Hand-over after the visit to a maker of indexing conveyors and carton machines

They need an AC servo kit: a motor, its drive, and the power and encoder cables between them. It replaces a bought kit that no longer fits their smaller cabinet. They expect 20,000 kits a year.

**Motor**
- 2.3 kW: 14.6 N m at 1,500 rpm, with short peaks of 36.5 N m.
- The machine takes a 130 mm square flange with a 110 h7 spigot 5 mm high and four M8 bolts on a 145 mm circle. The shaft is 22 h6, ends 57 mm from the mounting face, has a key 8 x 7 x 45 and an M6 thread in its end.
- A belt pulley of up to 5 kg pulls across the shaft with 980 N, its weight included, 33.5 mm from the mounting face. Bearing life at that pull and 1,500 rpm: 10,000 hours.
- Any mounting position. The driven axis is level, so nothing drops when power goes.
- At most 200 mm behind the mounting face.
- IP65 except where the shaft comes out.

**Drive**
- Three-phase 220 V supply.
- At most 100 mm wide, 200 mm high and 210 mm deep, with its cables off. Drives stand side by side on a cabinet panel; their mounting screws must be reachable from the front.
- IP20.

**Both**
- Continuous duty in air of 40 °C.
- The load has 0.05 kg m² at the motor shaft and is stopped from full speed six times a minute, with rated torque.
- At least 100,000 position steps a turn.
- Motor and drive sit up to 1.5 m apart along the cable route.
- The kit weighs at most 14 kg, as one person unpacks it.

**Price**
We win the order at 420 euros a kit ex works. Processes and suppliers are open.

**Design reasoning**

**What the shaft and the stops ask for**

14.6 N m at 1,500 rpm (157 rad/s) is 2.3 kW. The belt is the hard load on the shaft. The front bearing's middle lies 13.5 mm behind the mounting face and the rear one's at 129 mm, so 980 N at 33.5 mm in front puts 980 x 162.5 / 115.5 = 1,380 N on the front bearing and 400 N on the rear one.

A stop from full speed returns 0.5 x 0.05 x 157² = 620 J. Six a minute make 62 W on average. At rated torque the power starts at 2.3 kW.

**Direct drive within 200 mm**

A motor of half the torque with a 2:1 reducer would save about 42 mm of stack. The reducer, with bearings for the belt, would have to fit in that and the 19 mm left under the length limit. It also adds play and price. I drive the shaft directly.

A stator bore of 74 mm and a stack of 84 mm give 19,500 mm² of gap surface. Rated torque then needs 14.6 / (0.037 x 0.0195) = 20 kPa of shear and the peak 50 kPa, which surface magnets can give.

**Twelve teeth, eight poles**

A distributed winding has end turns that cross one another and cost length. One coil round each of twelve teeth ends 9.4 mm beyond the stack. Each coil has 37 turns of 1.18 mm wire, and four in series make a phase of 0.5 ohm.

Twelve slots and eight poles cog 24 times a turn, every 15 degrees. The sixteen magnets therefore lie in two rows offset by 7.5 degrees, which cancels the main part. Magnets of 3.4 mm on a 66 mm core, under a 0.2 mm glass-fibre band, make a rotor of 73.2 mm and leave 0.4 mm of free gap.

At 9.5 A the cold copper loses 3 x 0.5 x 9.5² = 135 W, and about 190 W when hot.

**Holding a steel stator in aluminium**

The price aim decides the housing. A die-cast tube 126 mm long with 1 degree of draft would carry 2.2 mm of extra metal a side at one end, all to be turned away. A length of 6063 extrusion has no draft: saw it, bore it from 118 to 120 H7, drill it. Its corners are cut back to clear the M8 bolts.

The stator is 120.17 to 120.28 mm across, so the fit is 0.135 to 0.28 mm tight. With stator and housing at 107 °C aluminium gains 0.12 mm on steel, and the loosest pair keeps 0.015 mm. At a friction of 0.1 that holds about 90 N m, against the peak of 36.5. Heated to 200 °C, the housing opens by 0.5 mm and the stator slides in. A spring pin guides its notch and so sets the angle.

**Shaft and bearings**

The front bearing is a 6205 and the rear one a 6204. At 14 kN dynamic rating the front one lasts (14,000 / 1,380)³ = 1,040 million turns, or 11,600 hours at 1,500 rpm. It is fixed both ways, by a screwed retainer on the outer ring and a shoulder and circlip on the inner. The rear one floats against a wave washer, so the housing may grow with heat.

The sharpest notch under the belt's pull is the C45 shaft's circlip groove: 980 N x 39.5 mm on a 23.9 mm section gives 29 MPa, or about 100 with the notch effect; C45 bears over 200 in rotating bending. The stamped core's bore scatters by 0.09 mm, too much for a plain press fit on a 30.04 mm seat. A knurl on the first 30 mm of the seat, not drawn in the model yet, drives it.

**Keeping water out of the motor**

Both shields are A380 castings whose turned spigots carry O-rings. The encoder cover and the power socket's pedestal sit on 1 mm NBR gaskets, and cast feet stop the squeeze at 0.8 mm. Outside screws end in blind holes. A lip seal runs on the shaft.

**A drive 85 mm wide**

A heat sink across the back would offer 85 x 180 mm. Along the side it offers 156 x 180 mm, 1.8 times as much, and the power board can lie along it. I take the side.

Across the width come fins of 26 mm, a base of 4 mm, the power board with its top at 44 mm, standoffs of 34 mm and the control board at 78 mm. The bus capacitors are 35 mm tall, too tall to stand under the control board, so they stand beside it.

A 60 mm fan is sunk 15 mm deep into the fins. The sink is one A380 casting that includes the mounting plate. Cover, front and terminal cover are moulded in PC-ABS V0 and the display flap in PC V0; all snap on, which saves screws and time.

The two M5 mounting screws sit at opposite corners. Sloped fin ends above and a recess in the cover below let a driver reach them from the front, leaning about 4 degrees.

**Current, braking and feedback**

The bus runs at 310 V. Peak current is 26 A, or 37 A at the crest, and the power module is rated at 50 A. A 50 ohm, 100 W resistor takes 380² / 50 = 2.9 kW in pulses. It lies in a pocket of the mounting plate, outside the case. Four capacitors of 470 uF drain through 80 kohm from 410 to 60 V in 4.8 minutes, or 5.8 if they are 20% over their rating, so the warning label must ask for at least 6. A lamp shows the charge.

A 17-bit magnetic encoder gives 131,072 steps. An optical one would cost more without being asked for. A level axis needs no holding brake.

**Leads and cables**

The phase leads rise through a window in the housing to a four-pin socket. They and the earth lead have slack, so that the socket lifts out for soldering. The power cable has four cores of 2.5 mm² and an elbow plug; the encoder cable is separate. Each is packed as a tied coil, 140 mm across between the middles of its bundle.

**Assembly and service**

- Motor: bond and wind the stator, then shrink it in. Build the rotor with both bearings and the front shield, and lead it in from the front. Add the rear shield, encoder, cover, pedestal and sockets, and last the seal and key.
- Drive: solder module and bridge into the power board with their bases held level. Screw them to the sink through holes in the board, then add the control board, fan, cover and front.
- Service: the fan changes from outside the case, once the drive is off its panel. The encoder is reached under four screws.

**Check against the brief**

- Torque: to be tested. I estimate 15.3 N m at 9.5 A and 37.5 N m at 26 A before friction, so the peak has only 3% in hand.
- Flange, spigot, bolts, shaft and key: met, with 130 mm, 110 x 5 mm, a 145 mm circle, 22 x 57 mm and 8 x 7 x 45 mm.
- Belt pull and life: fatigue life met by calculation, 11,600 hours, or about 11,200 with the rotor's weight. The grease of the sealed bearing, at over 100 °C, is to be tested.
- 5 kg pulley, any position: met; the front bearing is held both ways and easily takes 49 N along the shaft.
- Motor length: met, 181 mm.
- Drive size: met, 90 x 180 x 186 mm over fan screws and signal plug.
- Mounting screws from the front: met, with the driver leaning.
- Side by side: to be tested. The fan draws from the left, and at a 100 mm pitch it has only 10 mm of gap.
- 220 V supply: met at rated torque. The bus gives up to 219 V between lines; the motor itself generates 146 V at 1,500 rpm, and the hot winding's resistance takes 12 V. That leaves room for 14 mH a phase, far more than so wide a magnetic gap gives. Peak torque at full speed leaves room for only 4.5 mH, so the inductance must be worked out before release and the peak tested.
- Continuous duty at 40 °C: to be tested. I estimate 130 to 150 °C in the middle of a slot. The slot liners, listed as PET, stand for a class F laminate good for 155 °C, so little is in hand. The PA6 tooth insulators may age too fast at that heat; they would then need a better plastic, or the motor a lower rating. The drive's heat sink is to be tested. The encoder's rated temperature must be checked against the housing's 107 °C. That housing burns skin, so the motor's label must warn of it.
- Stops: met in peak power, 2.3 of 2.9 kW. The average, 62 of 100 W, is to be tested, as the resistor lies on the warm heat sink. Braking at peak torque exceeds the resistor, so the controller's firmware, no part of this design, must cut it back; harder stops need an outside resistor.
- IP65 and IP20: to be tested, IP65 also after ageing, since NBR seals don't last long on a housing at 107 °C. Before release the motor's O-rings, gaskets and shaft seal, still of NBR in the model below, must be changed to FKM, which stands that heat but costs more.
- Position steps: met, 131,072.
- Cable reach: met, over 1.7 m each.
- Mass: about 12 kg by estimate, to be weighed.
- Price: not costed; quotes for 20,000 kits a year must be set against the 420 euros before release. The extruded housing, magnetic encoder, snap-on mouldings and missing brake serve it.

design.py (build123d, millimetres) builds the pieces and their assembly, and ends with product, the parts list, where each made piece names the folder of its shop programs. Its other words: bodies: what moves as one, the first standing still; joins: how the copies of a body hold; joints: a tree, each at 0 in the pose drawn; holds_by: the pair that keeps a setting, or hand, or load; followers: pushed along until they touch; cables: drawn only; order: each copy with the way it comes from, and how far; show: about six seconds of the product at work; stands: false if it is held, hung or bolted down; mounted: what a wall, door or bench holds; limbs: a latch, tab or flap that bends as part of its piece; yearly: how many are made in a year; spec: the ratings, loads, sizes and flows of such a product; drives: what moves each axis; tools: tool points with their payload; tolerances: datums, sizes and fits that matter, by piece. Part 1 of 4:

FILE: design.py
"""AC servo kit, 2.3 kW: motor with a 130 mm flange, book-style drive, power cable and encoder cable."""

import math
from collections import namedtuple

from build123d import *


# ---- Screws: clearance and pitch by thread size
CLEAR = {3: 3.4, 4: 4.5, 5: 5.5}
PITCH = {3: 0.5, 4: 0.7, 5: 0.8, 6: 1.0}
STOCK, EDGE_BREAK = 0.5, 0.3  # on the machined faces of a die casting, and the chamfer on its open edges
GASKET_T, GASKET_GAP = 1.0, 0.8  # as cut and as squeezed

# ---- Motor. Its own z runs from the flange face to the rear, its y upward
FLANGE, FLANGE_R, FLANGE_T = 130, 13, 13  # standard 130 mm servo flange
PILOT_D, PILOT_H = 110, 5  # h7
MOUNT_PCD, MOUNT_D = 145, 9  # for four M8 bolts
TIE_R, TIE_ANGLE, TIE_SEAT_D, TIE_SEAT_Z = 67.5, 58, 10, 7  # four M5 screws in the front shield
REAR_TIE_PITCH = (69, 117)  # and four in the rear one
TIE_THREAD, TIE_DRILL = 16, 20
POCKET_R0, POCKET_R1, POCKET_DEPTH, SPOKE_W = 41, 52, 4, 9
SEAL_D, SEAL_W = 35, 7
FRONT_ROOM_D, SHIELD_FLOOR, SHIELD_WEB = 113, 2, 3.5  # bore and inner face of the front shield behind its pockets, and its wall between them and the hub
SPIGOT_D, SPIGOT_BORE, SPIGOT_L = 119.92, 110, 6
SKIRT_T, HOLLOW_FROM, MOUNT_BOSS_D, TIE_BOSS_W = 2.5, 11, 15, 13  # the flange is cored out from behind
GROOVE_D, GROOVE_W, GROOVE_Z = 116.8, 2.5, 1.5  # for an O-ring 116 x 2
FRONT_BEARING, FRONT_BEARING_Z = (25, 52, 15), 6  # 6205
REAR_BEARING, REAR_BEARING_Z = (20, 47, 14), 122  # 6204
FRONT_HUB_D, RELIEF_D, RELIEF_Z = 60, 44, 2.6
RETAINER_D, RETAINER_BORE, RETAINER_T, RETAINER_PCD = 72, 45, 2, 62
RETAINER_THREAD, RETAINER_DRILL = 8, 11
BEARING_PROUD = 0.15  # of its hub, so that the retainer clamps the outer ring
WAVE_H = 2.2  # working height of the wave washer, 3.5 when free

HOUSING_L, HOUSING_D, HOUSING_BORE, HOUSING_RAW_BORE = 126, 128, 120, 118
RAIL_OUT, RAIL_IN = 41, 31  # edges of the side rails, from the middle
RAIL_GROOVE_R, RAIL_GROOVE_PITCH = 0.8, 4  # two grooves along each rail
HOUSING_LAND = 7.5  # length of the front register
WINDOW_W, WINDOW_L, WINDOW_Z = 22, 9, 128  # for the phase leads
WINDOW_WALL, WINDOW_LIP = 1, 0.8  # of the grommet in it
EARTH_X, EARTH_Z = 14.5, 120  # earth screw under the pedestal
EARTH_SEAT_D, EARTH_SEAT = 10, 0.3  # its spot face, kept free of paint
LUG_T, TOOTH_WASHER_T = 0.8, {3: 0.4, 4: 0.5}  # ring terminal, and serrated washers DIN 6798 by thread size
LOCK_AT, LOCK_D, LOCK_L = (-15.5, 100), 3, 10  # spring pin under the pedestal; the stator's notch slides along it into the heated housing
LOCK_PROUD, LOCK_PLAY = 1, 0.4  # of the pin above the housing, and in the notch
REAR_Z, REAR_T, REAR_HUB_D, REAR_HOLE_D = FLANGE_T + HOUSING_L, 6, 56, 20

COVER_D, COVER_L, COVER_WALL, COVER_RIM_D, COVER_RIM_T = 80, 35, 3, 84, 4  # encoder cover
COVER_PCD, COVER_EAR_D, COVER_FOOT_D, COVER_GASKET_D = 90, 11, 7.6, 82  # the feet set the gasket's squeeze
COVER_THREAD, COVER_DRILL, COVER_BOSS = 6.5, 8.5, (9, 5)  # blind, in bosses of the rear shield
PAD_W, PAD_TOP, PAD_RIB_W = 32, 41, 7  # seat of the encoder socket
SIGNAL_Z, SIGNAL_HOLE, SIGNAL_PITCH, SIGNAL_FLANGE = 18.5, 18, 23, 30  # ten-pin socket
SIGNAL_RING, POWER_RING = (18, 22, 24), (26, 32, 34)  # sealing ring under each socket: bore, outside and its recess
SOCKET_THREAD, SOCKET_DRILL, SOCKET_BOSS = 6.5, 8, 10.5  # blind holes of the socket screws
COVER_Z = REAR_Z + REAR_T + GASKET_GAP

PEDESTAL_Z, PEDESTAL_H, PEDESTAL_WALL, PEDESTAL_ROOF = 112, 21, 3, 3.5
PEDESTAL_BASE, PEDESTAL_FOOT, PEDESTAL_TOP = (63, 50, 4), 49, 42  # the square frustum stands on the base
PEDESTAL_SCREWS = (56, 39)
PEDESTAL_MOUTH = 43.5
PEDESTAL_STOP_D = 6  # feet that set the gasket's squeeze
PEDESTAL_THREAD, PEDESTAL_DRILL = 6.5, 8.5
POWER_HOLE, POWER_PITCH, POWER_FLANGE, POWER_SHELL, POWER_PINS = 25, 29, 36, 28, 6.5  # four-pin socket, shell 28
POWER_KEYS = ((90, 2),)  # angle and width of its key
SOCKET_FLANGE_T, SOCKET_SHELL_H = 2.5, 17.5
CAP_D, CAP_BORE, CAP_H, CAP_STRAP_ANGLE = 33, 27.3, 14.5, 20

LAM_T, LAMS, STACK_Z = 0.5, 168, 31
STACK_L = LAM_T * LAMS
STATOR_D, STATOR_BORE, SLOTS = 120.2, 74, 12  # shrunk into the housing at 200 C
STATOR_LIMITS = [-0.03, 0.08]  # of the outside diameter: the smallest stator stays tight in the hot housing
TOOTH_W, SHOE_R, YOKE_R, SLOT_MOUTH, SLOT_R = 10, 38.5, 54.5, 3, 0.8
FIRST_TOOTH = 75  # degrees from the motor's x
LINER_T, LINER_OVER = 0.5, 1.5
WEDGE_T, WEDGE_W, WEDGE_OVER = 0.5, 7, 8  # the wedge laps the liner's lips; it and the separator reach out between the end turns
COIL_START, NEEDLE_LANE = 1.5, 2.8  # left behind the shoe for the wedge, and between two coils for the winding needle; the turns lie in layers and take 80% of the rest
CAP_T, CHEEK_H, CHEEK_T, CHEEK_IN_W, CHEEK_OUT_W = 2.5, 11, 1.3, 16, 25  # tooth insulator
WIRE_D, TURNS, PEAK_AMPS = 1.18, 37, 26  # 1.6 N m/A, 0.5 ohm a phase, 146 V at 1500 rpm
TAIL_R, TAIL_PITCH = 49.5, 12  # coil ends
RING_D, RING_BORE, BOARD_T, LEAD_R = 113, 78, 1.6, 50  # connection ring
TAIL_HOLE, LEAD_HOLE_RING = 1.45, 2.2
RING_Z = STACK_Z + STACK_L + CHEEK_H

CORE_D, CORE_BORE, POLES, ROW_OFFSET = 66, 30, 8, 7.5
NIB_W, NIB_H = 1.6, 0.8  # places the magnets
INDEX_D, INDEX_PCD, INDEX_TURN = 4, 46, 90 - ROW_OFFSET  # two stacking pins pass one pair of holes in the front half and the other pair in the rear half
MAGNET_H, MAGNET_EDGE, MAGNET_SPAN, BAND_T = 3.4, 1.35, 42, 0.2
BALANCE_D, BALANCE_BORE, BALANCE_T, BALANCE_PCD, BALANCE_HOLE, BALANCE_HOLES = 70, 29.95, 4, 56, 4, 12  # stays tight on the hot shaft

SHAFT_D, SHAFT_OUT, SHAFT_STEP = 21.99, 57, 7  # 22 h6
FRONT_SEAT_D, REAR_SEAT_D, CORE_SEAT_D = 25.01, 20.01, 30.04  # k5, k5 and press fit
KNURL_L, KNURL_PITCH, KNURL_DEPTH = 30, 0.8, 0.15  # straight knurl DIN 82 RAA on the core's seat, from the collar on; its crests rise to 30.2 and drive the core
SHOULDER_D, COLLAR_D, COLLAR_L, REAR_SHOULDER_D, NECK_D = 31, 35, 3.5, 26, 14
STUB_D, STUB_Z, SHAFT_END = 8.98, 147, 153  # carries the encoder hub
CLIP_GROOVE_D, CLIP_GROOVE_W, CLIP_T = 23.9, 1.3, 1.2  # DIN 471
KEY_W, KEY_H, KEY_L, KEYWAY_DEPTH, KEY_Z = 8, 7, 45, 4, -33.5  # DIN 6885
KEYWAY_W, KEY_ANGLE = 7.97, 22  # 8 P9
NOSE_THREAD, NOSE_DRILL, TAIL_THREAD, TAIL_DRILL = 16, 20, 10, 13  # M6 in front, M4 behind
ENCODER_D, ENCODER_H, ENCODER_PCD = 42, 17, 33

# ---- Drive. Its own x runs toward the front from the heat sink's front face, its y from the fin tips to the right wall
DRIVE_W, DRIVE_H, SINK_L = 85, 180, 156
FIN_H, FIN_T, FIN_DRAFT, BASE_T = 26, 1.6, 1.5, 4
BASE_Y = FIN_H + BASE_T
FIN_X = [-136.5 + 11.25 * k for k in range(6)] + [-69 + 9.75 * k for k in range(7)]
FIN_INSET = (12, 1)  # of the rearmost and the foremost fin from top and bottom
EJECTOR_D = 4.6
EJECTORS = {0: (34, 91, 147), 1: (21, 65, 116, 159), 3: (21, 65, 116, 159), 5: (13, 65, 116, 167), 7: (24, 160), 9: (13, 167), 11: (24, 160), 12: (13, 52, 129, 167)}  # fin: heights
BACK_T, BACK_POCKET, BACK_RIM = 10, 6.5, 3.5  # mounting plate
PANEL_HOLES, PANEL_HOLE_D = [(7, 174.5), (78, 5.5)], 5.5  # for two M5 screws
FRONT_WALL_T, EARTH_PAD = 2.5, (7, 11)
EARTH_SCREWS = [(7, 6), (19, 6)]
FAN, FAN_T, FAN_PITCH, FAN_AT, FAN_BOSS_D = 60, 15, 50, (-47, 97.5), 8
FAN_THREAD, FAN_DRILL = 10, 12
GUARD_WIRE, GUARD_RINGS = 1.5, (7.5, 13.5, 19.5, 25.5)
HOOK_X, HOOK_W, NUB_W, NUB_H, HOOK_BAR = (-104.5, -35.5), 19, 10, 0.7, 2.4
LEAD_HOLE, LEAD_WINDOW, LEAD_BORE = (sum(FIN_X[6:8]) / 2, 121.5), (5.7, 7.3), 3.4  # window that passes the fan lead's plug, and the bore of its grommet
RESISTOR_HOLE, RESISTOR_WINDOW, RESISTOR_BORE = (63.5, 20), (13.5, 10), 4.4  # the same in the mounting plate for the resistor's plug, at (y, z)
GROMMET_GRIP, GROMMET_LIP = 0.1, (0.5, 1)
FAN_PLUG_Z, FAN_PLUG = 98, (5.4, 12, 4.4)  # between two fins under the fan
SEAT_Y = 32  # milled seats of the power parts
MODULE_AT, MODULE, MODULE_PITCH = (-54.5, 68), (31, 79, 8), 70
BRIDGE_AT, BRIDGE = (-35, 141), (35, 25, 4.6)
MODULE_POWER_PINS = [(17.5, z) for z in (-25, -15, -5, 5, 15, 20, 25)]  # P U V W NU NV NW
MODULE_SIGNAL_PINS = [(-17.5, 13.5 * k + z) for k in range(3) for z in (-33, -30.5, -26, -23.5)] + [(-17.5, 9 + 2.5 * k) for k in range(8)]
BRIDGE_PINS = [(7.5 * k, 16) for k in range(-2, 3)]  # + ~ ~ ~
PIN_OUT = 1.5  # the pins of module and bridge stand so far above the board
RESISTOR_AT, RESISTOR, RESISTOR_PITCH = (28, 90), (30, 104, 6), 96  # at (y, z) in the mounting plate's pocket, outside the case
RESISTOR_X, RESISTOR_FLANGE = BACK_POCKET - SINK_L, 1.5
RESISTOR_THREAD, RESISTOR_DRILL, RESISTOR_BOSS = 5.5, 7.5, 9.5
POWER_Y, BOSS_D, BOSS_THREAD, BOSS_DRILL = 42.4, 7, 7, 9.5  # underside of the power board
POWER_SCREWS = [(-136, 20), (-136, 166)]
STANDOFFS, STANDOFF_L = [(-92, 13), (-92, 169), (-21, 11), (-21, 169)], 34  # leave 1 between the screw heads and the cover
POWER_TOP = POWER_Y + BOARD_T
CONTROL_Y = POWER_TOP + STANDOFF_L
POWER_OUTLINE = (-143, -2.5, 6, 174)
CONTROL_OUTLINE = [(-104, 9.5), (-58, 6), (18, 6), (18, 56), (15, 56), (15, 126), (19, 126), (19, 138), (7, 138), (7, 174), (-104, 174)]
SHEET_T, SHEET_OUTLINE = 0.5, (-144, -3, 3, 177)  # insulating sheet
CAPACITORS, CAPACITOR_D, CAPACITOR_H = [(-126.5, 42 + 32 * k) for k in range(4)], 30, 35  # 7.5 from the control board
CAPACITOR_PINS, CAPACITOR_PIN_D, CAPACITOR_PIN_L = [(-5, 0), (5, 0)], 1.5, 6.3  # they end 7 above the insulating sheet
RELAY_AT, RELAY = (-66, 153), (32, 27, 20)
SUPPLY_AT, SUPPLY = (-91, 115), (25.4, 45.7, 21.5)
HEADER_AT, HEADER_POLES, HEADER_SOCKET_H, HEADER_DIP = (-99, 62), 10, 8.5, 6  # two rows at 2.54, whose pins go 6 into the socket
FAN_SOCKET_AT, FAN_SOCKET = (LEAD_HOLE[0], 133), (5.8, 4.5, 8)
RESISTOR_SOCKET_AT, RESISTOR_SOCKET = (-108, 18), (11.8, 8.5, 16.5)
LAMP_AT, PIPE_D, PIPE_L, PIPE_RIB = (POWER_TOP + 2, 155), 3, 21, 0.1  # (y, z) of the charge lamp, whose light pipe ends behind the smoked flap
TERMINAL_POLES, TERMINAL_PITCH, TERMINAL_Z, TERMINAL_PIN_X, TERMINAL_Y = 10, 11, 63.25, -8, (32, 54)
TERMINAL_FLOOR, LINK_T = 6.5, 0.8  # the forks lie on this floor, clear of the front's side wall

WALL, DRAFT, INSIDE_R = 2, 0.6, 1  # of the mouldings
COVER_X = (-145.2, 0)
VENT_W, VENT_PITCH, VENT_Y, VENT_X, VENTS = 2.5, 6, ((46, 66), (46, 76)), -22, 20  # in the bottom and the top wall
SCREW_BAY = (7, 15, 11.5)  # room for the head of the lower mounting screw
DRIVER_WAY, DRIVER_END = 8.7, -20  # from there a recess of this height runs out along the corner: a driver of 6 leans 4 degrees
TONGUE_Y, TONGUE_W, TONGUE_L, TONGUE_T, BARB_X, BARB_L, BARB_H = (46, 66), 8, 13, 1.5, -8, 4, 0.6
FRONT_X, FRONT_Y, BAND = 22, 28, (3, 1.8)
BAY_X, BAY_Y, BAY_Z = 6, 56.3, (4.4, 122.1)  # opening for the power terminals
DOOR_T, DOOR_RIM, DOOR_PLAY = 1.6, 4, 0.3
DOOR_AXIS, DOOR_PIN_D, DOOR_PIN_L = (19.4, 53.4), 2.2, (1.2, 1.8)  # lower and upper pin; the terminal cover swings away from the wires
DOOR_SHOULDER_D, DOOR_SHOULDER = 3.6, 0.3  # thrust shoulder round each pin
CATCH_AT, CATCH_D, CATCH_H, CATCH_BEND = (10, 31.8), 2.4, 0.8, 5  # two pips hold it shut by its sprung arms
NOTCH_X, NOTCH_Y, NOTCH_Z, NOTCH_SLOPE = 17.5, 68, (62, 120), 3  # recess of the signal strip
STRIP_POLES, STRIP_PITCH, STRIP_Z, STRIP_H = 15, 3.5, 91, 7.5
STRIP_GRIP = 0.04  # the strip is so much thicker than its header's mouth
USB_Z, USB = 131, (9, 4, 7.7)
JACK_Z, JACK = (29.7, 45.7), (21, 15, 15.8)
FEEDBACK_Z, FEEDBACK = 11.3, (14, 12.5, 7.2)  # six-pin encoder socket of the IEEE 1394 shape
FEEDBACK_DIP, FEEDBACK_EARS, FEEDBACK_EAR_T = 8.4, 15.4, 1.3  # the plug goes so deep, and its latches catch behind two ears
LATCH_SPAN, LATCH_T, LATCH_W, LATCH_BARB = 20.4, 2.4, 3.2, 0.6  # of the plug
FLAP_Z, FLAP_X, FLAP_T, FLAP_CHEEK, FLAP_EDGE_R = 140, 27.5, 1.3, 1.8, 2
FINGER_NOTCH = (34, 26, 2.6)  # in the flap's lower edge: two widths and its height
FLAP_AXIS, FLAP_PIN_D, FLAP_PIN_L, LUG_W = (24.7, 177.1), 2.6, 1, 5
STAY_Y, STAY_H, STAY_T, STAY_GAP, STAY_PAD = (51, 61.5), 4.4, 1.2, 0.7, 2.4  # tip and root of a leaf in the front's wall, behind the flap
CAM_R, CAM_W, CAM_PRESS, STAY_BEND = 1.9, 1.2, 0.15, 5  # a square cam on the flap bends that leaf by 0.7 as it passes, and holds the flap open
CLASP_Z, CLASP, CLASP_BARB, CLASP_BEND = 143.2, (8.7, 6, 1), 0.4, 5  # a sprung hook holds the flap shut with 5 N
DISPLAY_Y, DISPLAY_Z, DIGITS = 56.5, 165, (7, 38, 13)  # behind the flap
KEY_PITCH, KEYS_Z, KEY_HOLE = 9, 148, 4.2
PANEL_X, PANEL, PANEL_Z, PANEL_SCREWS = 12, (49, 34), 158, [(35.5, 152), (77.5, 152)]  # display board
RIBBON_AT, RIBBON_Y = (-14, 152), 56.5

# ---- Cable ends
PLUG_L, RING_NUT, KNURL_NUT, PLUG_NECK = 53, (32, 16), (30, 13), (26, 8)  # elbow plug from its corner to its mouth; diameter and length of coupling ring, knurled ring and neck
ELBOW_D, ELBOW_R, PLUG_LABEL_SPAN = 23, 4, 110  # the elbow, its bend, and the angle that its label takes up
GLAND_X, GLAND_D, GLAND_RIBS, GLAND_RIB = (21, 42), 26, 6, (4, 3.5)  # gland nut on the cable leg; width and height of its ribs
SIGNAL_SHELL, SIGNAL_PLUG_L, INSERT_D, INSERT_L = 19, 70, 14, 10  # the socket's shell goes between the round plug's nose and its insert
SIGNAL_NOSE, SIGNAL_COLLAR, SIGNAL_BODY, SIGNAL_NUT = (21, 8), (24, 5), (22, 10), (18, 16)  # diameter and length, the nut across flats
BOOT_D, BOOT_L, BOOT_TIP_D = 26, 34, 10
SIGNAL_KEYS, CONTACT_PITCH = ((0, 2.2), (150, 1.6), (270, 1.6)), 2.6  # angle and width of the three keys; the contacts stand in rows of 3, 4 and 3
SLEEVE_D, SLEEVE_Z, FORK_BARREL_D = 5.2, (-5, 11.5), 4  # a fork's sleeve reaches 2.5 in between the terminal block's barriers
FORK_PITCH = (8, 6.5)  # the four forks lie in a bunch
SHRINK_D, SHRINK_L, CORE_WIRE_D = 9.8, 16, 2.8  # heat-shrink tube on the end of the power cable's sheath, and one of its cores

MOUNT_HEIGHT = 130
DRIVE_AT, DRIVE_TURN = (-62, -128), 8
CABLES_AT, CABLES_TURN = (-70, -78), 43
HANK_R, HANK_TURNS = 70, 4
POWER_CABLE_D, SIGNAL_CABLE_D = 8.5, 7
# A coil: its middle, its lean and roll, its cable; where the cable enters it (the angles round the coil and round the bundle); how much wider its turns lie at their loosest
Hank = namedtuple("Hank", "at tilt d lay spread")
POWER_HANK = Hank((0, 0, 48.2), (30, 0), POWER_CABLE_D, (315, 168), 0.45)
SIGNAL_HANK = Hank((100, -40, 63), (33, -6), SIGNAL_CABLE_D, (105, 355), 0.4)
BUNDLE = 0.9  # the turns lie so many cable diameters from the middle of their bundle
TIE_T, TIE_W, TIE_ANGLES, POWER_TIE_ANGLE = 1, 3.6, (45, 136), 105  # two cable ties on the encoder cable, one on the power cable
MARKER_ANGLES, MARKER_PLAY, MARKER_T = (105, 131), 0.4, 0.2  # marker sleeve on the last turn of the encoder cable

UP = (Align.CENTER, Align.CENTER, Align.MIN)
DOWN = (Align.CENTER, Align.CENTER, Align.MAX)


# ---------------------------------------------------------------- helpers
def polar(r, angle):
    return (r * math.cos(math.radians(angle)), r * math.sin(math.radians(angle)))


def circle_of(d, count, first):
    return [polar(d / 2, first + 360 * k / count) for k in range(count)]


def corners(dx, dy, at=(0, 0)):
    return [(at[0] + i * dx / 2, at[1] + j * dy / 2) for i, j in ((1, 1), (-1, 1), (-1, -1), (1, -1))]


def slope(degrees):
    return math.tan(math.radians(degrees))


def outline(points, plane=Plane.XY):
    """A flat face through the points; its normal is the plane's."""
    area = sum(a[0] * b[1] - b[0] * a[1] for a, b in zip(points, points[1:] + points[:1]))
    return Face(Wire.make_polygon([plane.from_local_coords(tuple(p)) for p in (points if area > 0 else points[::-1])]))


def turned(profile, mode=Mode.ADD):
    """Revolves (radius, z) points about z."""
    return revolve(outline(profile, Plane.XZ), Axis.Z, mode=mode)


def block(x, y, z):
    return Solid.make_box(x[1] - x[0], y[1] - y[0], z[1] - z[0], Plane((x[0], y[0], z[0])))


def rod(d, start, end, d_end=None):
    """A cylinder, or with d_end a cone, from one point to another."""
    way = Vector(end) - Vector(start)
    plane = Plane(start, z_dir=way)
    return Solid.make_cylinder(d / 2, way.length, plane) if d_end is None else Solid.make_cone(d / 2, d_end / 2, way.length, plane)


def pins(places, d, z0, z1, draft=0):
    """Bosses or holes along z, d across at z0 and narrowing toward z1."""
    return [rod(d, (*p, z0), (*p, z1), d - 2 * abs(z1 - z0) * slope(draft) if draft else None) for p in places]


def posts(places, d, y0, y1, draft=0):
    """The same along the drive's y, at (x, z) places."""
    return [rod(d, (x, y0, z), (x, y1, z), d - 2 * abs(y1 - y0) * slope(draft) if draft else None) for x, z in places]


def wedge(a, b):
    """A solid with flat faces between two outlines of as many corners."""
    sides = [[a[k - 1], a[k], b[k], b[k - 1]] for k in range(len(a))]
    return Solid(Shell([Face(Wire.make_polygon(points)) for points in (a, b, *sides)])).fix()


def across_x(x, y, z, inset=0):
    return [(x, y[0] + inset, z[0] + inset), (x, y[1] - inset, z[0] + inset), (x, y[1] - inset, z[1] - inset), (x, y[0] + inset, z[1] - inset)]


def across_y(y, x, z, inset=0):
    return [(x[0] + inset, y, z[0] + inset), (x[1] - inset, y, z[0] + inset), (x[1] - inset, y, z[1] - inset), (x[0] + inset, y, z[1] - inset)]


def across_z(z, dx, dy):
    return [(x, y, z) for x, y in corners(dx, dy)]


def span(middle, size):
    return (middle - size / 2, middle + size / 2)


def blind(places, d, z, depth, drilled, way=1):
    """Tapped blind holes along z: the thread at its major diameter, then the tap drill."""
    return pins(places, d, z, z + way * depth) + pins(places, d - PITCH[d], z, z + way * drilled)


MOUNT_HOLES = circle_of(MOUNT_PCD, 4, 45)
TIE_HOLES = circle_of(2 * TIE_R, 4, TIE_ANGLE)
REAR_TIE_HOLES = corners(*REAR_TIE_PITCH)
RETAINER_HOLES = circle_of(RETAINER_PCD, 4, 45)
COVER_HOLES = circle_of(COVER_PCD, 4, 45)
ENCODER_HOLES = circle_of(ENCODER_PCD, 3, 30)
BALANCE_PLACES = circle_of(BALANCE_PCD, BALANCE_HOLES, 0)
PEDESTAL_HOLES = corners(*PEDESTAL_SCREWS)
POWER_HOLES = corners(POWER_PITCH, POWER_PITCH)
SIGNAL_HOLES = corners(SIGNAL_PITCH, SIGNAL_PITCH, (0, SIGNAL_Z))
TOOTH_ANGLES = [FIRST_TOOTH + 360 * k / SLOTS for k in range(SLOTS)]
LEAD_PADS = [polar(LEAD_R, a - 180 / SLOTS) for a in TOOTH_ANGLES[:3]]
FAN_HOLES = corners(FAN_PITCH, FAN_PITCH, FAN_AT)
MODULE_HOLES = [(MODULE_AT[0], z) for z in span(MODULE_AT[1], MODULE_PITCH)]
RESISTOR_SCREWS = [(RESISTOR_AT[0], z) for z in span(RESISTOR_AT[1], RESISTOR_PITCH)]
SEATS = [(span(at[0], size[0] + 3), span(at[1], size[1] + 3)) for at, size in ((MODULE_AT, MODULE), (BRIDGE_AT, BRIDGE))]
HEADER_PINS = [(x, 2.54 * (k - (HEADER_POLES - 1) / 2)) for x in span(0, 2.54) for k in range(HEADER_POLES)]
TERMINALS = [TERMINAL_Z + TERMINAL_PITCH * ((TERMINAL_POLES - 1) / 2 - k) for k in range(TERMINAL_POLES)]  # R S T U V W P+ D C P-
KEYS_Y = [DISPLAY_Y + KEY_PITCH * (k - 1.5) for k in range(4)]
BEARING_END = FRONT_BEARING_Z + FRONT_BEARING[2]
HUB_END = BEARING_END - BEARING_PROUD
INDEX_HOLES = circle_of(INDEX_PCD, 2, 0) + circle_of(INDEX_PCD, 2, INDEX_TURN)
LOCK_FLOOR = FLANGE / 2 + LOCK_PROUD - LOCK_L - 0.2
LUG_Z = FLANGE - EARTH_SEAT + TOOTH_WASHER_T[4]
WAVE_Z = REAR_BEARING_Z + REAR_BEARING[2]


# ---------------------------------------------------------------- motor: castings and housing
def spigot_profile(z, way):
    """A shield's spigot with its O-ring groove and lead-in, from the seat at z to the tip."""
    r, g = SPIGOT_D / 2, GROOVE_D / 2
    return [(a, z + way * b) for a, b in ((r, 0), (r, GROOVE_Z), (g, GROOVE_Z), (g, GROOVE_Z + GROOVE_W), (r, GROOVE_Z + GROOVE_W), (r, SPIGOT_L - 0.6), (r - 0.6, SPIGOT_L))]


def face_pocket():
    """One of the four hollows between the pilot's spokes."""
    with BuildPart() as pocket:
        with BuildSketch(Plane.XY.offset(-PILOT_H)) as sector:
            Circle(POCKET_R1)
            Circle(POCKET_R0, mode=Mode.SUBTRACT)
            with Locations((SPOKE_W / 2, SPOKE_W / 2)):
                Rectangle(PILOT_D, PILOT_D, align=Align.MIN, mode=Mode.INTERSECT)
            fillet(sector.vertices(), 2)
        extrude(amount=POCKET_DEPTH, taper=6)
    return pocket.part


def corner_hollows():
    """They core out one corner of the flange from behind, between spigot, skirt and the bosses of the holes"""
    mount, tie, inside = polar(MOUNT_PCD / 2, 45), polar(TIE_R, TIE_ANGLE), FLANGE / 2 - SKIRT_T
    with BuildPart() as hollows:
        with BuildSketch(Plane.XY.offset(FLANGE_T + STOCK)) as plan:
            RectangleRounded(2 * inside, 2 * inside, FLANGE_R - SKIRT_T)
            add(outline(corners(inside, inside, (HOLLOW_FROM + inside / 2, HOLLOW_FROM + inside / 2))), mode=Mode.INTERSECT)
            Circle(SPIGOT_D / 2 + STOCK + 0.4, mode=Mode.SUBTRACT)
            with Locations((tie[0], tie[1] - TIE_BOSS_W / 2)):  # the screw's boss, and its rib to the mounting hole's
                Rectangle(TIE_BOSS_W, TIE_BOSS_W, align=(Align.CENTER, Align.MIN), mode=Mode.SUBTRACT)
                Rectangle(mount[0] - tie[0], TIE_BOSS_W / 2, align=Align.MIN, mode=Mode.SUBTRACT)
            with Locations(mount):
                Circle(MOUNT_BOSS_D / 2, mode=Mode.SUBTRACT)
                with Locations((0, -SHIELD_WEB / 2 - 0.5)):
                    Rectangle(MOUNT_BOSS_D, SHIELD_WEB, align=(Align.MIN, Align.CENTER), mode=Mode.SUBTRACT)  # rib to the skirt
            fillet(plan.vertices().filter_by(lambda v: math.hypot(v.X, v.Y) < math.hypot(inside, FLANGE / 2 - FLANGE_R) - 0.1), 1)
        extrude(amount=SHIELD_WEB - FLANGE_T - STOCK, taper=3)
    return hollows.part


def hub_hollow():
    """One of the hollows under the front bearing; the ribs between them are its shoulder"""
    with BuildPart() as hollow:
        with BuildSketch(Plane.XY.offset(FRONT_BEARING_Z + STOCK)) as sector:
            Circle(FRONT_BEARING[1] / 2 - 1)
            Circle(SEAL_D / 2 + SKIRT_T, mode=Mode.SUBTRACT)
            with Locations((SHIELD_WEB / 2, SHIELD_WEB / 2)):
                Rectangle(PILOT_D, PILOT_D, align=Align.MIN, mode=Mode.INTERSECT)
            fillet(sector.vertices(), 1.5)
        extrude(amount=SHIELD_WEB - PILOT_H - FRONT_BEARING_Z - STOCK, taper=3.5)
    return hollow.part


def front_shield_casting():
    seat, seal, rim, hub_r = FRONT_BEARING[1] / 2, SEAL_D / 2, FRONT_ROOM_D / 2, FRONT_HUB_D / 2
    part_z, tip, hub, web = FLANGE_T + STOCK, FLANGE_T + SPIGOT_L + STOCK, HUB_END + STOCK, SHIELD_WEB - PILOT_H
    with BuildPart() as shield:
        with BuildSketch(Plane.XY.offset(part_z)):
            RectangleRounded(FLANGE, FLANGE, FLANGE_R)
        extrude(amount=-(FLANGE_T + 2 * STOCK), taper=1.3)
        chamfer(shield.edges().group_by(Axis.Z)[0], STOCK + EDGE_BREAK)
        add(pins([(0, 0)], PILOT_D + 2 * STOCK + 0.3, -STOCK, -PILOT_H, 2.5))
        add(pins([(0, 0)], SPIGOT_D + 2 * STOCK + 0.3, part_z, tip, 2))
        add(pins([(0, 0)], FRONT_HUB_D + 2, part_z, hub))
        # the room for the end turns, round the bearing hub; its floor follows the pockets
        with BuildSketch(Plane.XZ) as room:
            Polygon((hub_r - 0.1, hub + 1), (hub_r + 0.9, web), (POCKET_R0 - SHIELD_WEB - 0.5, web), (POCKET_R0 - SHIELD_WEB + 1, SHIELD_FLOOR), (rim - 0.3, SHIELD_FLOOR), (rim + 0.7, hub + 1), align=None)
            fillet(room.vertices().filter_by(lambda v: v.Y < hub), 1.5)
        revolve(axis=Axis.Z, mode=Mode.SUBTRACT)
        add(pins(RETAINER_HOLES, 8.6, web - 1, hub, 2))
        turned([(0, -PILOT_H), (seal - 0.8, -PILOT_H), (seal - 0.3, RELIEF_Z), (RELIEF_D / 2 - 0.4, RELIEF_Z), (RELIEF_D / 2, FRONT_BEARING_Z + STOCK),
                (seat - 0.9, FRONT_BEARING_Z + STOCK), (seat - 0.2, hub), (0, hub)], Mode.SUBTRACT)
        hollows = [face_pocket(), corner_hollows(), hub_hollow()]
        with PolarLocations(0, 4):
            add(hollows, mode=Mode.SUBTRACT)
        # the holes are cored, and drilled to size afterwards
        add(pins(MOUNT_HOLES, MOUNT_D - STOCK, -STOCK, part_z, 2.6) + pins(TIE_HOLES, TIE_SEAT_D - STOCK, -STOCK, TIE_SEAT_Z - STOCK, 3.8), mode=Mode.SUBTRACT)
        add(pins(TIE_HOLES, CLEAR[5] - STOCK, TIE_SEAT_Z - STOCK, part_z, 3.8), mode=Mode.SUBTRACT)
    return shield.part


def make_front_shield():
    seat, far = FRONT_BEARING[1] / 2, FLANGE
    with BuildPart() as shield:
        add(front_shield_casting())
        turned([(far, 0), (PILOT_D / 2, 0), (PILOT_D / 2, 0.5 - PILOT_H), (PILOT_D / 2 - 1.5, -PILOT_H - 1), (far, -PILOT_H - 1)], Mode.SUBTRACT)
        turned([(far, FLANGE_T), *spigot_profile(FLANGE_T, 1), (RETAINER_D / 2 + 4, FLANGE_T + SPIGOT_L), (RETAINER_D / 2 + 4, HUB_END), (seat + 0.6, HUB_END), (seat, HUB_END - 0.6),
                (seat, FRONT_BEARING_Z), (SEAL_D / 2, FRONT_BEARING_Z), (SEAL_D / 2, 0.6 - PILOT_H), (SEAL_D / 2 + 0.6, -PILOT_H), (0, -PILOT_H), (0, BEARING_END + 2), (far, BEARING_END + 2)], Mode.SUBTRACT)
        add(pins(MOUNT_HOLES, MOUNT_D, 0, FLANGE_T), mode=Mode.SUBTRACT)
        add(pins(TIE_HOLES, TIE_SEAT_D, 0, TIE_SEAT_Z) + pins(TIE_HOLES, CLEAR[5], 0, FLANGE_T), mode=Mode.SUBTRACT)
        for places, d, z, way in ((MOUNT_HOLES, MOUNT_D, 0, 1), (TIE_HOLES, TIE_SEAT_D, 0, 1), (MOUNT_HOLES, MOUNT_D, FLANGE_T, -1)):
            add(pins(places, d + 2 * EDGE_BREAK, z, z + way, 45), mode=Mode.SUBTRACT)
        add(blind(RETAINER_HOLES, 3, HUB_END, RETAINER_THREAD, RETAINER_DRILL, -1), mode=Mode.SUBTRACT)
    return shield.part


def cross_section(waisted):
    """The square with its four corners cut away to clear the mounting bolts."""
    with BuildSketch() as section:
        Rectangle(FLANGE, 2 * RAIL_OUT)
        if waisted:
            Rectangle(FLANGE, 2 * RAIL_IN, mode=Mode.SUBTRACT)
        Rectangle(2 * RAIL_OUT, FLANGE)
        Circle(HOUSING_D / 2)
        fillet(section.vertices().filter_by(lambda v: math.hypot(v.X, v.Y) > HOUSING_D / 2 - 0.1 and abs(v.Y) > 1), 1)
        if waisted:
            with GridLocations(FLANGE, RAIL_OUT + RAIL_IN, 2, 2), GridLocations(0, RAIL_GROOVE_PITCH, 1, 2):
                Circle(RAIL_GROOVE_R, mode=Mode.SUBTRACT)
    return section.sketch


def make_housing():
    r, raw, stop = HOUSING_BORE / 2, HOUSING_RAW_BORE / 2, STACK_Z - FLANGE_T
    top, earth, lock = FLANGE / 2, (EARTH_X, EARTH_Z - FLANGE_T), (LOCK_AT[0], LOCK_AT[1] - FLANGE_T)
    with BuildPart() as housing:
        extrude(cross_section(True), HOUSING_L)
        turned([(0, 0), (r + 0.6, 0), (r, 1), (r, HOUSING_LAND), (raw, HOUSING_LAND), (raw, stop), (r, stop), (r, HOUSING_L - 1), (r + 0.6, HOUSING_L), (0, HOUSING_L)], Mode.SUBTRACT)
        add(blind(TIE_HOLES, 5, 0, TIE_THREAD, TIE_DRILL) + blind(REAR_TIE_HOLES, 5, HOUSING_L, TIE_THREAD, TIE_DRILL, -1), mode=Mode.SUBTRACT)
        places = corners(*PEDESTAL_SCREWS, (0, PEDESTAL_Z - FLANGE_T))
        add(posts(places, 3, top, top - PEDESTAL_THREAD) + posts(places, 2.5, top, top - PEDESTAL_DRILL) + posts([lock], LOCK_D, top, r - 5), mode=Mode.SUBTRACT)
        add(posts([earth], 4, top, r - 5) + posts([earth], EARTH_SEAT_D, top, top - EARTH_SEAT), mode=Mode.SUBTRACT)
        with BuildSketch(Plane.XZ.offset(-top)):
            with Locations((0, WINDOW_Z - FLANGE_T)):
                SlotOverall(WINDOW_W, WINDOW_L)
        extrude(amount=10, mode=Mode.SUBTRACT)
    return housing.part


def rear_shield_casting():
    """z = 0 is the seat on the housing."""
    seat, hub, floor = REAR_BEARING[1] / 2, REAR_BEARING_Z - REAR_Z - STOCK, WAVE_Z + WAVE_H - REAR_Z
    with BuildPart() as shield:
        extrude(Plane.XY.offset(-STOCK) * cross_section(False), REAR_T + STOCK, taper=2)
        add(pins([(0, 0)], SPIGOT_D + 2 * STOCK + 0.3, -STOCK, -SPIGOT_L - STOCK, 2))
        turned([(0, -SPIGOT_L - 1), (SPIGOT_BORE / 2 + 0.5, -SPIGOT_L - 1), (SPIGOT_BORE / 2, -1), (SPIGOT_BORE / 2 - 1, 0), (0, 0)], Mode.SUBTRACT)
        turned([(0, 0), (REAR_HUB_D / 2 + 1.6, 0), (REAR_HUB_D / 2 + 0.6, -1), (REAR_HUB_D / 2, hub), (0, hub)])
        turned([(0, hub), (seat - 0.2, hub), (seat - 0.9, floor - STOCK), (REAR_HOLE_D / 2 - 0.3, floor - STOCK), (REAR_HOLE_D / 2 - 0.8, REAR_T), (0, REAR_T)], Mode.SUBTRACT)
        add(pins(COVER_HOLES, COVER_BOSS[0], 0, -COVER_BOSS[1], 3))
        add(pins(REAR_TIE_HOLES, CLEAR[5] - 0.4, -STOCK, REAR_T, 3.8), mode=Mode.SUBTRACT)
    return shield.part


def make_rear_shield():
    seat, hub, floor = REAR_BEARING[1] / 2 + 0.005, REAR_BEARING_Z - REAR_Z, WAVE_Z + WAVE_H - REAR_Z
    with BuildPart() as shield:
        add(rear_shield_casting())
        turned([(FLANGE, 0), *spigot_profile(0, -1), (REAR_HUB_D / 2 + 6, -SPIGOT_L), (REAR_HUB_D / 2 + 6, hub), (seat + 0.6, hub), (seat, hub + 0.6), (seat, floor), (REAR_HOLE_D / 2, floor),
                (REAR_HOLE_D / 2, REAR_T), (0, REAR_T), (0, hub - 2), (FLANGE, hub - 2)], Mode.SUBTRACT)
        add(pins(REAR_TIE_HOLES, CLEAR[5], 0, REAR_T) + blind(COVER_HOLES, 4, REAR_T, COVER_THREAD, COVER_DRILL, -1) + pins(ENCODER_HOLES, 3, floor, REAR_T), mode=Mode.SUBTRACT)
    return shield.part


def cover_rim():
    with BuildSketch() as rim:
        Circle(COVER_RIM_D / 2)
        with Locations(*COVER_HOLES):
            Circle(COVER_EAR_D / 2)
        fillet(rim.vertices().filter_by(lambda v: min(abs(v.X), abs(v.Y)) > 1 and abs(math.hypot(v.X, v.Y) - COVER_RIM_D / 2) < 0.01), 3)
    return rim.sketch


def cover_room():
    depth, r = COVER_L - COVER_WALL, COVER_D / 2 - COVER_WALL
    with BuildPart() as room:
        turned([(0, 0), (r, 0), (r - 1, depth - 1.5), (r - 2.5, depth), (0, depth)])
        with BuildSketch(Plane.XY.offset(depth)):  # ribs that take the socket's screws
            with Locations(*[(x, PAD_TOP - 1) for x in span(0, SIGNAL_PITCH)]):
                RectangleRounded(PAD_RIB_W + 1, 2 * SOCKET_BOSS - 1, 2.5)
        extrude(amount=-depth, taper=1, mode=Mode.SUBTRACT)
    return room.part


def encoder_cover_casting():
    r = COVER_D / 2
    with BuildPart() as cover:
        turned([(0, 0), (r, 0), (r - 1, COVER_L - 3), (r - 4, COVER_L), (0, COVER_L)])
        extrude(cover_rim(), COVER_RIM_T, taper=3)
        with BuildSketch():
            with Locations((0, (PAD_TOP + 1.2) / 2)):
                RectangleRounded(PAD_W + 2, PAD_TOP + 1.2, 1.5)
        extrude(amount=COVER_L, taper=1.2)
        add(cover_room(), mode=Mode.SUBTRACT)
        add(pins(COVER_HOLES, COVER_FOOT_D, 0, -GASKET_GAP, 5))
        add(pins(COVER_HOLES, CLEAR[4], 0, COVER_RIM_T, -3) + pins(COVER_HOLES, CLEAR[4], 0, -GASKET_GAP, -5), mode=Mode.SUBTRACT)
    return cover.part


def make_encoder_cover():
    with BuildPart() as cover:
        add(encoder_cover_casting())
        add(block(span(0, PAD_W + 6), (PAD_TOP, PAD_TOP + 3), (0, COVER_L)), mode=Mode.SUBTRACT)
        add(posts([(0, SIGNAL_Z)], SIGNAL_HOLE, PAD_TOP, PAD_TOP - SOCKET_BOSS - 1) + posts([(0, SIGNAL_Z)], SIGNAL_RING[2], PAD_TOP, PAD_TOP - GASKET_GAP), mode=Mode.SUBTRACT)
        add(posts(SIGNAL_HOLES, 3, PAD_TOP, PAD_TOP - SOCKET_THREAD) + posts(SIGNAL_HOLES, 2.5, PAD_TOP, PAD_TOP - SOCKET_DRILL), mode=Mode.SUBTRACT)
    return cover.part


def make_cover_gasket():
    with BuildPart() as gasket:
        with BuildSketch():
            Circle(COVER_GASKET_D / 2)
            Circle(COVER_D / 2 - COVER_WALL, mode=Mode.SUBTRACT)
        extrude(amount=GASKET_T)
    return gasket.part


def pedestal_room():
    top = PEDESTAL_TOP - 2 * PEDESTAL_WALL + 1
    with BuildPart() as room:
        add(wedge(across_z(0, PEDESTAL_MOUTH, PEDESTAL_MOUTH), across_z(PEDESTAL_H - PEDESTAL_ROOF, top, top)))
        fillet(room.edges().filter_by(lambda e: e.center().Z > 1), 1.2)
        with BuildSketch(Plane.XY.offset(PEDESTAL_H)):  # corner ribs that take the socket's screws
            for x, y in POWER_HOLES:
                SlotCenterPoint((1.3 * x, 1.3 * y), (x, y), 6.4)
        extrude(amount=-SOCKET_BOSS, taper=2, mode=Mode.SUBTRACT)
    return room.part


def pedestal_casting():
    w, l, t = PEDESTAL_BASE
    with BuildPart() as pedestal:
        add(wedge(across_z(t, PEDESTAL_FOOT, PEDESTAL_FOOT), across_z(PEDESTAL_H, PEDESTAL_TOP, PEDESTAL_TOP)))
        fillet(pedestal.edges().filter_by(lambda e: t + 1 < e.center().Z < PEDESTAL_H - 1), 1.5)
        with BuildSketch():
            RectangleRounded(w, l, 2)
        extrude(amount=t, taper=2.5)
        add(pedestal_room(), mode=Mode.SUBTRACT)
        add(pins([(0, 0)], POWER_HOLE + 0.8, PEDESTAL_H, PEDESTAL_H - PEDESTAL_ROOF, 4.5), mode=Mode.SUBTRACT)
        add(pins([(0, 0)], POWER_RING[2], PEDESTAL_H, PEDESTAL_H - GASKET_GAP, 8), mode=Mode.SUBTRACT)
        add(pins(PEDESTAL_HOLES, PEDESTAL_STOP_D, 0, -GASKET_GAP, 5))
        add(pins(PEDESTAL_HOLES, CLEAR[3], 0, t, -3) + pins(PEDESTAL_HOLES, CLEAR[3], 0, -GASKET_GAP, -5), mode=Mode.SUBTRACT)
    return pedestal.part


def make_pedestal():
    with BuildPart() as pedestal:
        add(pedestal_casting())
        add(blind(POWER_HOLES, 3, PEDESTAL_H, SOCKET_THREAD, SOCKET_DRILL, -1), mode=Mode.SUBTRACT)
    return pedestal.part


def make_pedestal_gasket():
    with BuildPart() as gasket:
        with BuildSketch():
            RectangleRounded(*PEDESTAL_BASE[:2], 2)
            RectangleRounded(PEDESTAL_MOUTH, PEDESTAL_MOUTH, 1.5, mode=Mode.SUBTRACT)
            with Locations(*[(x + math.copysign(3, x), y) for x, y in PEDESTAL_HOLES]):
                SlotCenterToCenter(6, PEDESTAL_STOP_D + 0.2, mode=Mode.SUBTRACT)  # open notches for the feet
        extrude(amount=GASKET_T)
    return gasket.part


def make_bearing_retainer():
    with BuildPart() as retainer:
        Cylinder(RETAINER_D / 2, RETAINER_T, align=UP)
        add(pins([(0, 0)], RETAINER_BORE, 0, RETAINER_T) + pins(RETAINER_HOLES, CLEAR[3], 0, RETAINER_T), mode=Mode.SUBTRACT)
    return retainer.part


# ---------------------------------------------------------------- motor: stator
def in_slot(u, v):
    """A place u along a tooth and v across it, seen from the next slot, which lies along x."""
    c, s = polar(1, 180 / SLOTS)
    return (u * c + v * s, u * s - v * c)


def beside_lane(u, width):
    """How far from a tooth's middle, at u along it, a lane down the middle of the slot begins."""
    c, s = polar(1, 180 / SLOTS)
    return (u * s - width / 2) / c


def both_sides(side):
    return side + [(x, -y) for x, y in side[::-1]]


SHOE_TIP = beside_lane(SHOE_R, SLOT_MOUTH)
SLOT_FLOOR = in_slot(YOKE_R, TOOTH_W / 2)[0]


def slot_outline():
    """Corners of a slot that lies along x: mouth, shoe tip, and the tooth's flank from the shoe to the slot's flat floor."""
    return both_sides([(STATOR_BORE / 2 - 2, SLOT_MOUTH / 2), in_slot(SHOE_R, SHOE_TIP), in_slot(SHOE_R, TOOTH_W / 2), in_slot(YOKE_R, TOOTH_W / 2)])


def make_stator_lamination():
    with BuildSketch() as slot:
        add(outline(slot_outline()))
        fillet(slot.vertices().filter_by(lambda v: abs(v.Y) > SLOT_MOUTH), SLOT_R)
    with BuildPart() as lamination:
        with BuildSketch():
            Circle(STATOR_D / 2)
            Circle(STATOR_BORE / 2, mode=Mode.SUBTRACT)
            with PolarLocations(0, SLOTS):
                add(slot.sketch, mode=Mode.SUBTRACT)
            with Locations((LOCK_AT[0], LOCK_FLOOR + LOCK_L / 2)):
                RectangleRounded(LOCK_D + LOCK_PLAY, LOCK_L, 0.3, mode=Mode.SUBTRACT)  # notch for the pin, over a tooth
        extrude(amount=LAM_T)
    return lamination.part


def liner_path(inset):
    """Corners of the slot liner's section, so far inside the slot's wall; its lips cover the shoes to their tips."""
    c, s = polar(1, 180 / SLOTS)
    shoe, flank = SHOE_R + inset, TOOTH_W / 2 + inset
    return both_sides([in_slot(shoe, SHOE_TIP), in_slot(shoe, flank), in_slot((SLOT_FLOOR - inset - flank * s) / c, flank)])


def make_slot_liner():
    with BuildPart() as liner:
        with BuildSketch():
            with BuildLine():
                FilletPolyline(*liner_path(0), radius=SLOT_R)
                FilletPolyline(*liner_path(LINER_T), radius=SLOT_R - LINER_T)
                for k in (0, -1):
                    Line(liner_path(0)[k], liner_path(LINER_T)[k])
            make_face()
        extrude(amount=STACK_L + 2 * LINER_OVER, dir=(0, 0, 1))
    return liner.part


WEDGE_X = in_slot(SHOE_R + LINER_T, SHOE_TIP)[0]  # the wedge lies on the tips of the liner's lips


def film_strip(width):
    """Runs along y from the origin, and is centred on x."""
    with BuildPart() as strip:
        with BuildSketch():
            RectangleRounded(width, STACK_L + 2 * WEDGE_OVER, 1, align=(Align.CENTER, Align.MIN))
        extrude(amount=WEDGE_T)
    return strip.part


def make_slot_wedge():
    """Shuts the slot's mouth."""
    return film_strip(WEDGE_W)


def make_phase_separator():
    """Parts the two coils in a slot, from the wedge to the liner's floor."""
    return film_strip(SLOT_FLOOR - LINER_T - WEDGE_X - WEDGE_T)


def make_tooth_insulator():
    """Stands on the end of a tooth that lies along x."""
    with BuildPart() as insulator:
        add(wedge([(x, y, 0) for x, y in corners(YOKE_R - SHOE_R + 1, TOOTH_W, ((YOKE_R + SHOE_R) / 2, 0))], [(x, y, CAP_T) for x, y in corners(YOKE_R - SHOE_R + 1, TOOTH_W - 0.1, ((YOKE_R + SHOE_R) / 2, 0))]))
        fillet(insulator.edges().filter_by(Axis.X).group_by(Axis.Z)[-1], 1)
        with BuildSketch():
            with Locations((SHOE_R - CHEEK_T / 2, 0)):
                Rectangle(CHEEK_T, CHEEK_IN_W)
            with Locations((YOKE_R + CHEEK_T / 2, 0)):
                Rectangle(CHEEK_T, CHEEK_OUT_W)
        extrude(amount=CHEEK_H, taper=DRAFT)
    return insulator.part

def make_coil():
    """Wound round a tooth along x, with both ends led up to the connection ring; its turns are drawn as one body"""
    inner, length = TOOTH_W + 2 * LINER_T + 0.1, STACK_L + 2 * CAP_T
    with BuildPart() as coil:
        for u, outer in [(u, beside_lane(u, NEEDLE_LANE)) for u in (SHOE_R + COIL_START, YOKE_R - 2.6)] + [(YOKE_R - 0.9, inner / 2 + 0.6)]:
            build = outer - inner / 2
            with BuildSketch(Plane.YZ.offset(u)):
                with Locations((0, STACK_L / 2)):
                    RectangleRounded(inner + 2 * build, length + 2 * build, build + 0.9)
        loft(ruled=True)
        with BuildSketch(Plane.YZ):
            with Locations((0, STACK_L / 2)):
                RectangleRounded(inner, length, 0.9)
        extrude(amount=YOKE_R, mode=Mode.SUBTRACT)
        add(pins([(TAIL_R, v) for v in span(0, TAIL_PITCH)], WIRE_D, STACK_L + CAP_T + 3, STACK_L + CHEEK_H + BOARD_T + 0.8))
    return coil.part


def tail_pads():
    """Start and end of each coil on the connection ring."""
    r, off = math.hypot(TAIL_R, TAIL_PITCH / 2), math.degrees(math.atan2(TAIL_PITCH / 2, TAIL_R))
    return [(polar(r, a - off), polar(r, a + off)) for a in TOOTH_ANGLES]


def make_connection_ring():
    with BuildPart() as ring:
        with BuildSketch():
            Circle(RING_D / 2)
            Circle(RING_BORE / 2, mode=Mode.SUBTRACT)
            with Locations(*[p for pair in tail_pads() for p in pair]):
                Circle(TAIL_HOLE / 2, mode=Mode.SUBTRACT)
            with Locations(*LEAD_PADS):
                Circle(LEAD_HOLE_RING / 2, mode=Mode.SUBTRACT)
        extrude(amount=BOARD_T)
    return ring.part


# ---------------------------------------------------------------- motor: rotor
def shaft_profile():
    """(radius, z) from the driving end to the encoder end, with a lead-in at every seat."""
    core_end, collar = STACK_Z + STACK_L + BALANCE_T, STACK_Z - BALANCE_T
    a, b, c, d, e, f, g, h, i = (x / 2 for x in (SHAFT_D, FRONT_SEAT_D, SHOULDER_D, COLLAR_D, CORE_SEAT_D, REAR_SHOULDER_D, REAR_SEAT_D, NECK_D, STUB_D))
    return [(a - 0.8, -SHAFT_OUT), (a, 0.8 - SHAFT_OUT), (a, -SHAFT_STEP), (b - 0.6, -SHAFT_STEP), (b, 1.5 - SHAFT_STEP), (b, BEARING_END), (c, BEARING_END), (c, collar - COLLAR_L),
            (d, collar - COLLAR_L), (d, collar), (e, collar), (e, core_end), (e - 0.4, core_end + 1), (f, core_end + 1), (f, REAR_BEARING_Z), (g, REAR_BEARING_Z), (g, WAVE_Z),
            (g - 0.4, WAVE_Z + 1), (h, WAVE_Z + 1), (h, STUB_Z), (i, STUB_Z), (i, SHAFT_END - 0.5), (i - 0.5, SHAFT_END)]


def make_shaft():
    floor, end = SHAFT_D / 2 - KEYWAY_DEPTH, KEY_Z + KEY_L / 2
    with BuildPart() as shaft:
        turned([(0, -SHAFT_OUT), *shaft_profile(), (0, SHAFT_END)])
        turned(corners(2, CLIP_GROOVE_W, (CLIP_GROOVE_D / 2 + 1, FRONT_BEARING_Z - CLIP_GROOVE_W / 2)), Mode.SUBTRACT)
        add(blind([(0, 0)], 6, -SHAFT_OUT, NOSE_THREAD, NOSE_DRILL) + blind([(0, 0)], 4, SHAFT_END, TAIL_THREAD, TAIL_DRILL, -1), mode=Mode.SUBTRACT)
        add([rod(7.6, (0, 0, -SHAFT_OUT), (0, 0, 2 - SHAFT_OUT), 5.3), rod(5, (0, 0, SHAFT_END), (0, 0, SHAFT_END - 1.3), 3.5)], mode=Mode.SUBTRACT)  # centres
        with BuildSketch(Plane.XZ.offset(-floor)):
            with Locations((0, end - KEY_L)):
                SlotOverall(2 * KEY_L, KEYWAY_W, rotation=90)  # runs out at the shaft's end
        extrude(amount=-KEY_H, mode=Mode.SUBTRACT)
    return shaft.part


def make_rotor_lamination():
    with BuildPart() as lamination:
        with BuildSketch():
            Circle(CORE_D / 2)
            with PolarLocations(CORE_D / 2, POLES, 180 / POLES):
                RectangleRounded(2 * NIB_H, NIB_W, 0.3)
            Circle(CORE_BORE / 2, mode=Mode.SUBTRACT)
            with Locations(*INDEX_HOLES):
                Circle(INDEX_D / 2, mode=Mode.SUBTRACT)
        extrude(amount=LAM_T)
    return lamination.part


def make_magnet():
    r, half = CORE_D / 2, MAGNET_SPAN / 2
    with BuildPart() as magnet:
        with BuildSketch():
            with BuildLine():
                ThreePointArc(polar(r, -half), (r, 0), polar(r, half))
                ThreePointArc(polar(r + MAGNET_EDGE, -half), (r + MAGNET_H, 0), polar(r + MAGNET_EDGE, half))
                for a in (-half, half):
                    Line(polar(r, a), polar(r + MAGNET_EDGE, a))
            make_face()
        extrude(amount=STACK_L / 2, dir=(0, 0, 1))
    return magnet.part


def make_tube(bore, d, length):
    with BuildPart() as tube:
        Cylinder(d / 2, length, align=UP)
        Cylinder(bore / 2, length, align=UP, mode=Mode.SUBTRACT)
    return tube.part


def make_balance_ring():
    with BuildPart() as ring:
        Cylinder(BALANCE_D / 2, BALANCE_T, align=UP)
        Cylinder(BALANCE_BORE / 2, BALANCE_T, align=UP, mode=Mode.SUBTRACT)
        chamfer(ring.edges().filter_by(GeomType.CIRCLE), 0.5)
        add(pins(BALANCE_PLACES, BALANCE_HOLE, 0, BALANCE_T), mode=Mode.SUBTRACT)  # take balancing putty
    return ring.part


# ---------------------------------------------------------------- motor: bought parts
def make_bearing_inner(bore, d, width):
    r, middle = bore / 2 + 4.3, width / 2
    with BuildPart() as ring:
        turned([(bore / 2 + 0.5, 0), (r, 0), (r, middle - 2), (r - 1, middle - 1), (r - 1, middle + 1), (r, middle + 2), (r, width), (bore / 2 + 0.5, width), (bore / 2, width - 0.5), (bore / 2, 0.5)])
    return ring.part


def make_bearing_outer(bore, d, width):
    """With its seals, and the row of balls as a ridge in the inner ring's race."""
    r, middle = bore / 2 + 4.33, width / 2
    with BuildPart() as ring:
        turned([(r, 0.3), (d / 2 - 3.5, 0.3), (d / 2 - 3.5, 0), (d / 2 - 0.6, 0), (d / 2, 0.6), (d / 2, width - 0.6), (d / 2 - 0.6, width), (d / 2 - 3.5, width),
                (d / 2 - 3.5, width - 0.3), (r, width - 0.3), (r, middle + 2), (r - 1, middle + 1), (r - 1, middle - 1), (r, middle - 2)])
    return ring.part


def make_shaft_seal():
    r, w = FRONT_BEARING[0] / 2, SEAL_W
    h = SEAL_D / 2 - r
    ring = [(0.93, 0), (1, 0.1), (1, 0.9), (0.93, 1), (0.76, 1), (0.72, 0.95), (0.72, 0.28)]
    lip = [(0.3, 0.28), (0.25, 0.42), (0.3, 0.56), (0.3, 0.76), (0.36, 0.8), (0.36, 0.88), (0.3, 0.95), (0.23, 0.95), (0, 0.72), (0.205, 0.28), (0.12, 0)]
    with BuildPart() as seal:
        turned([(r + a * h, b * w) for a, b in ring] + [(r + a * w, b * w) for a, b in lip])
    return seal.part


def make_o_ring():
    with BuildPart() as ring:
        Torus(59, 1)
    return ring.part


def make_wave_washer():
    wave = (WAVE_H - 0.6) / 2
    rims = [Edge.make_spline([(*polar(d / 2, a), wave + wave * math.cos(math.radians(3 * a))) for a in range(0, 360, 10)], periodic=True) for d in (39.2, 46.6)]
    with BuildPart() as washer:
        extrude(Face.make_surface_from_curves(*rims), amount=0.6, dir=(0, 0, 1))
    return washer.part


def make_circlip():
    inner = CLIP_GROOVE_D / 2
    with BuildPart() as clip:
        with BuildSketch():
            with Locations((0, 0.6)):
                Circle(inner + 2.4)
            with Locations((0, -inner)):
                Rectangle(12.2, 10)
            Circle(inner + 4.4, mode=Mode.INTERSECT)
            Circle(inner, mode=Mode.SUBTRACT)
            Rectangle(4.2, 2 * inner, align=(Align.CENTER, Align.MAX), mode=Mode.SUBTRACT)
            with Locations((-4.1, -13.8), (4.1, -13.8)):
                Circle(1, mode=Mode.SUBTRACT)
        extrude(amount=CLIP_T)
    return clip.part


def make_key():
    with BuildPart() as key:
        with BuildSketch():
            SlotOverall(KEY_L, KEY_W, rotation=90)
        extrude(amount=KEY_H)
        chamfer(key.edges().filter_by(lambda e: abs(e.center().Z - KEY_H / 2) > 1), 0.3)
        add(pins([(0, KEY_L / 2 - 14)], 3, 0, KEY_H), mode=Mode.SUBTRACT)  # jacking hole
    return key.part


def make_encoder_hub():
    with BuildPart() as hub:
        turned([(4.5, 0), (7, 0), (7, 13), (3.8, 13), (3.8, 8.5), (2.2, 8.5), (2.2, 6), (4.5, 6)])
    return hub.part


def make_encoder_carrier():
    with BuildPart() as carrier:
        turned([(8, -2), (REAR_HOLE_D / 2 - 0.5, -2), (REAR_HOLE_D / 2 - 0.02, -1.5), (REAR_HOLE_D / 2 - 0.02, 0), (ENCODER_D / 2, 0), (ENCODER_D / 2, ENCODER_H), (13, ENCODER_H), (13, 2), (8, 2)])
        add(pins(ENCODER_HOLES, CLEAR[3], 0, ENCODER_H), mode=Mode.SUBTRACT)
    return carrier.part


def make_encoder_board():
    with BuildPart() as board:
        Cylinder(ENCODER_D / 2, BOARD_T, align=UP)
        Box(5, 5, 1, align=DOWN)  # sensor, 1 mm from the magnet
        add([block((-9, 0), (-9, 0), (BOARD_T, 3)), block((4, 9), (-6, -2), (BOARD_T, 3.1)), block((-6, 6), (6, 12), (BOARD_T, 7.6))])  # controller, line driver, keyed plug
        add(pins(ENCODER_HOLES, 3.2, 0, BOARD_T), mode=Mode.SUBTRACT)
    return board.part


def keys(places, r, z, play=0):
    """Keys at (angle, width) places from radius r outward, or with play their keyways."""
    return [Rot(0, 0, angle) * block((r, r + 1.5), span(0, wide + play), z) for angle, wide in places]
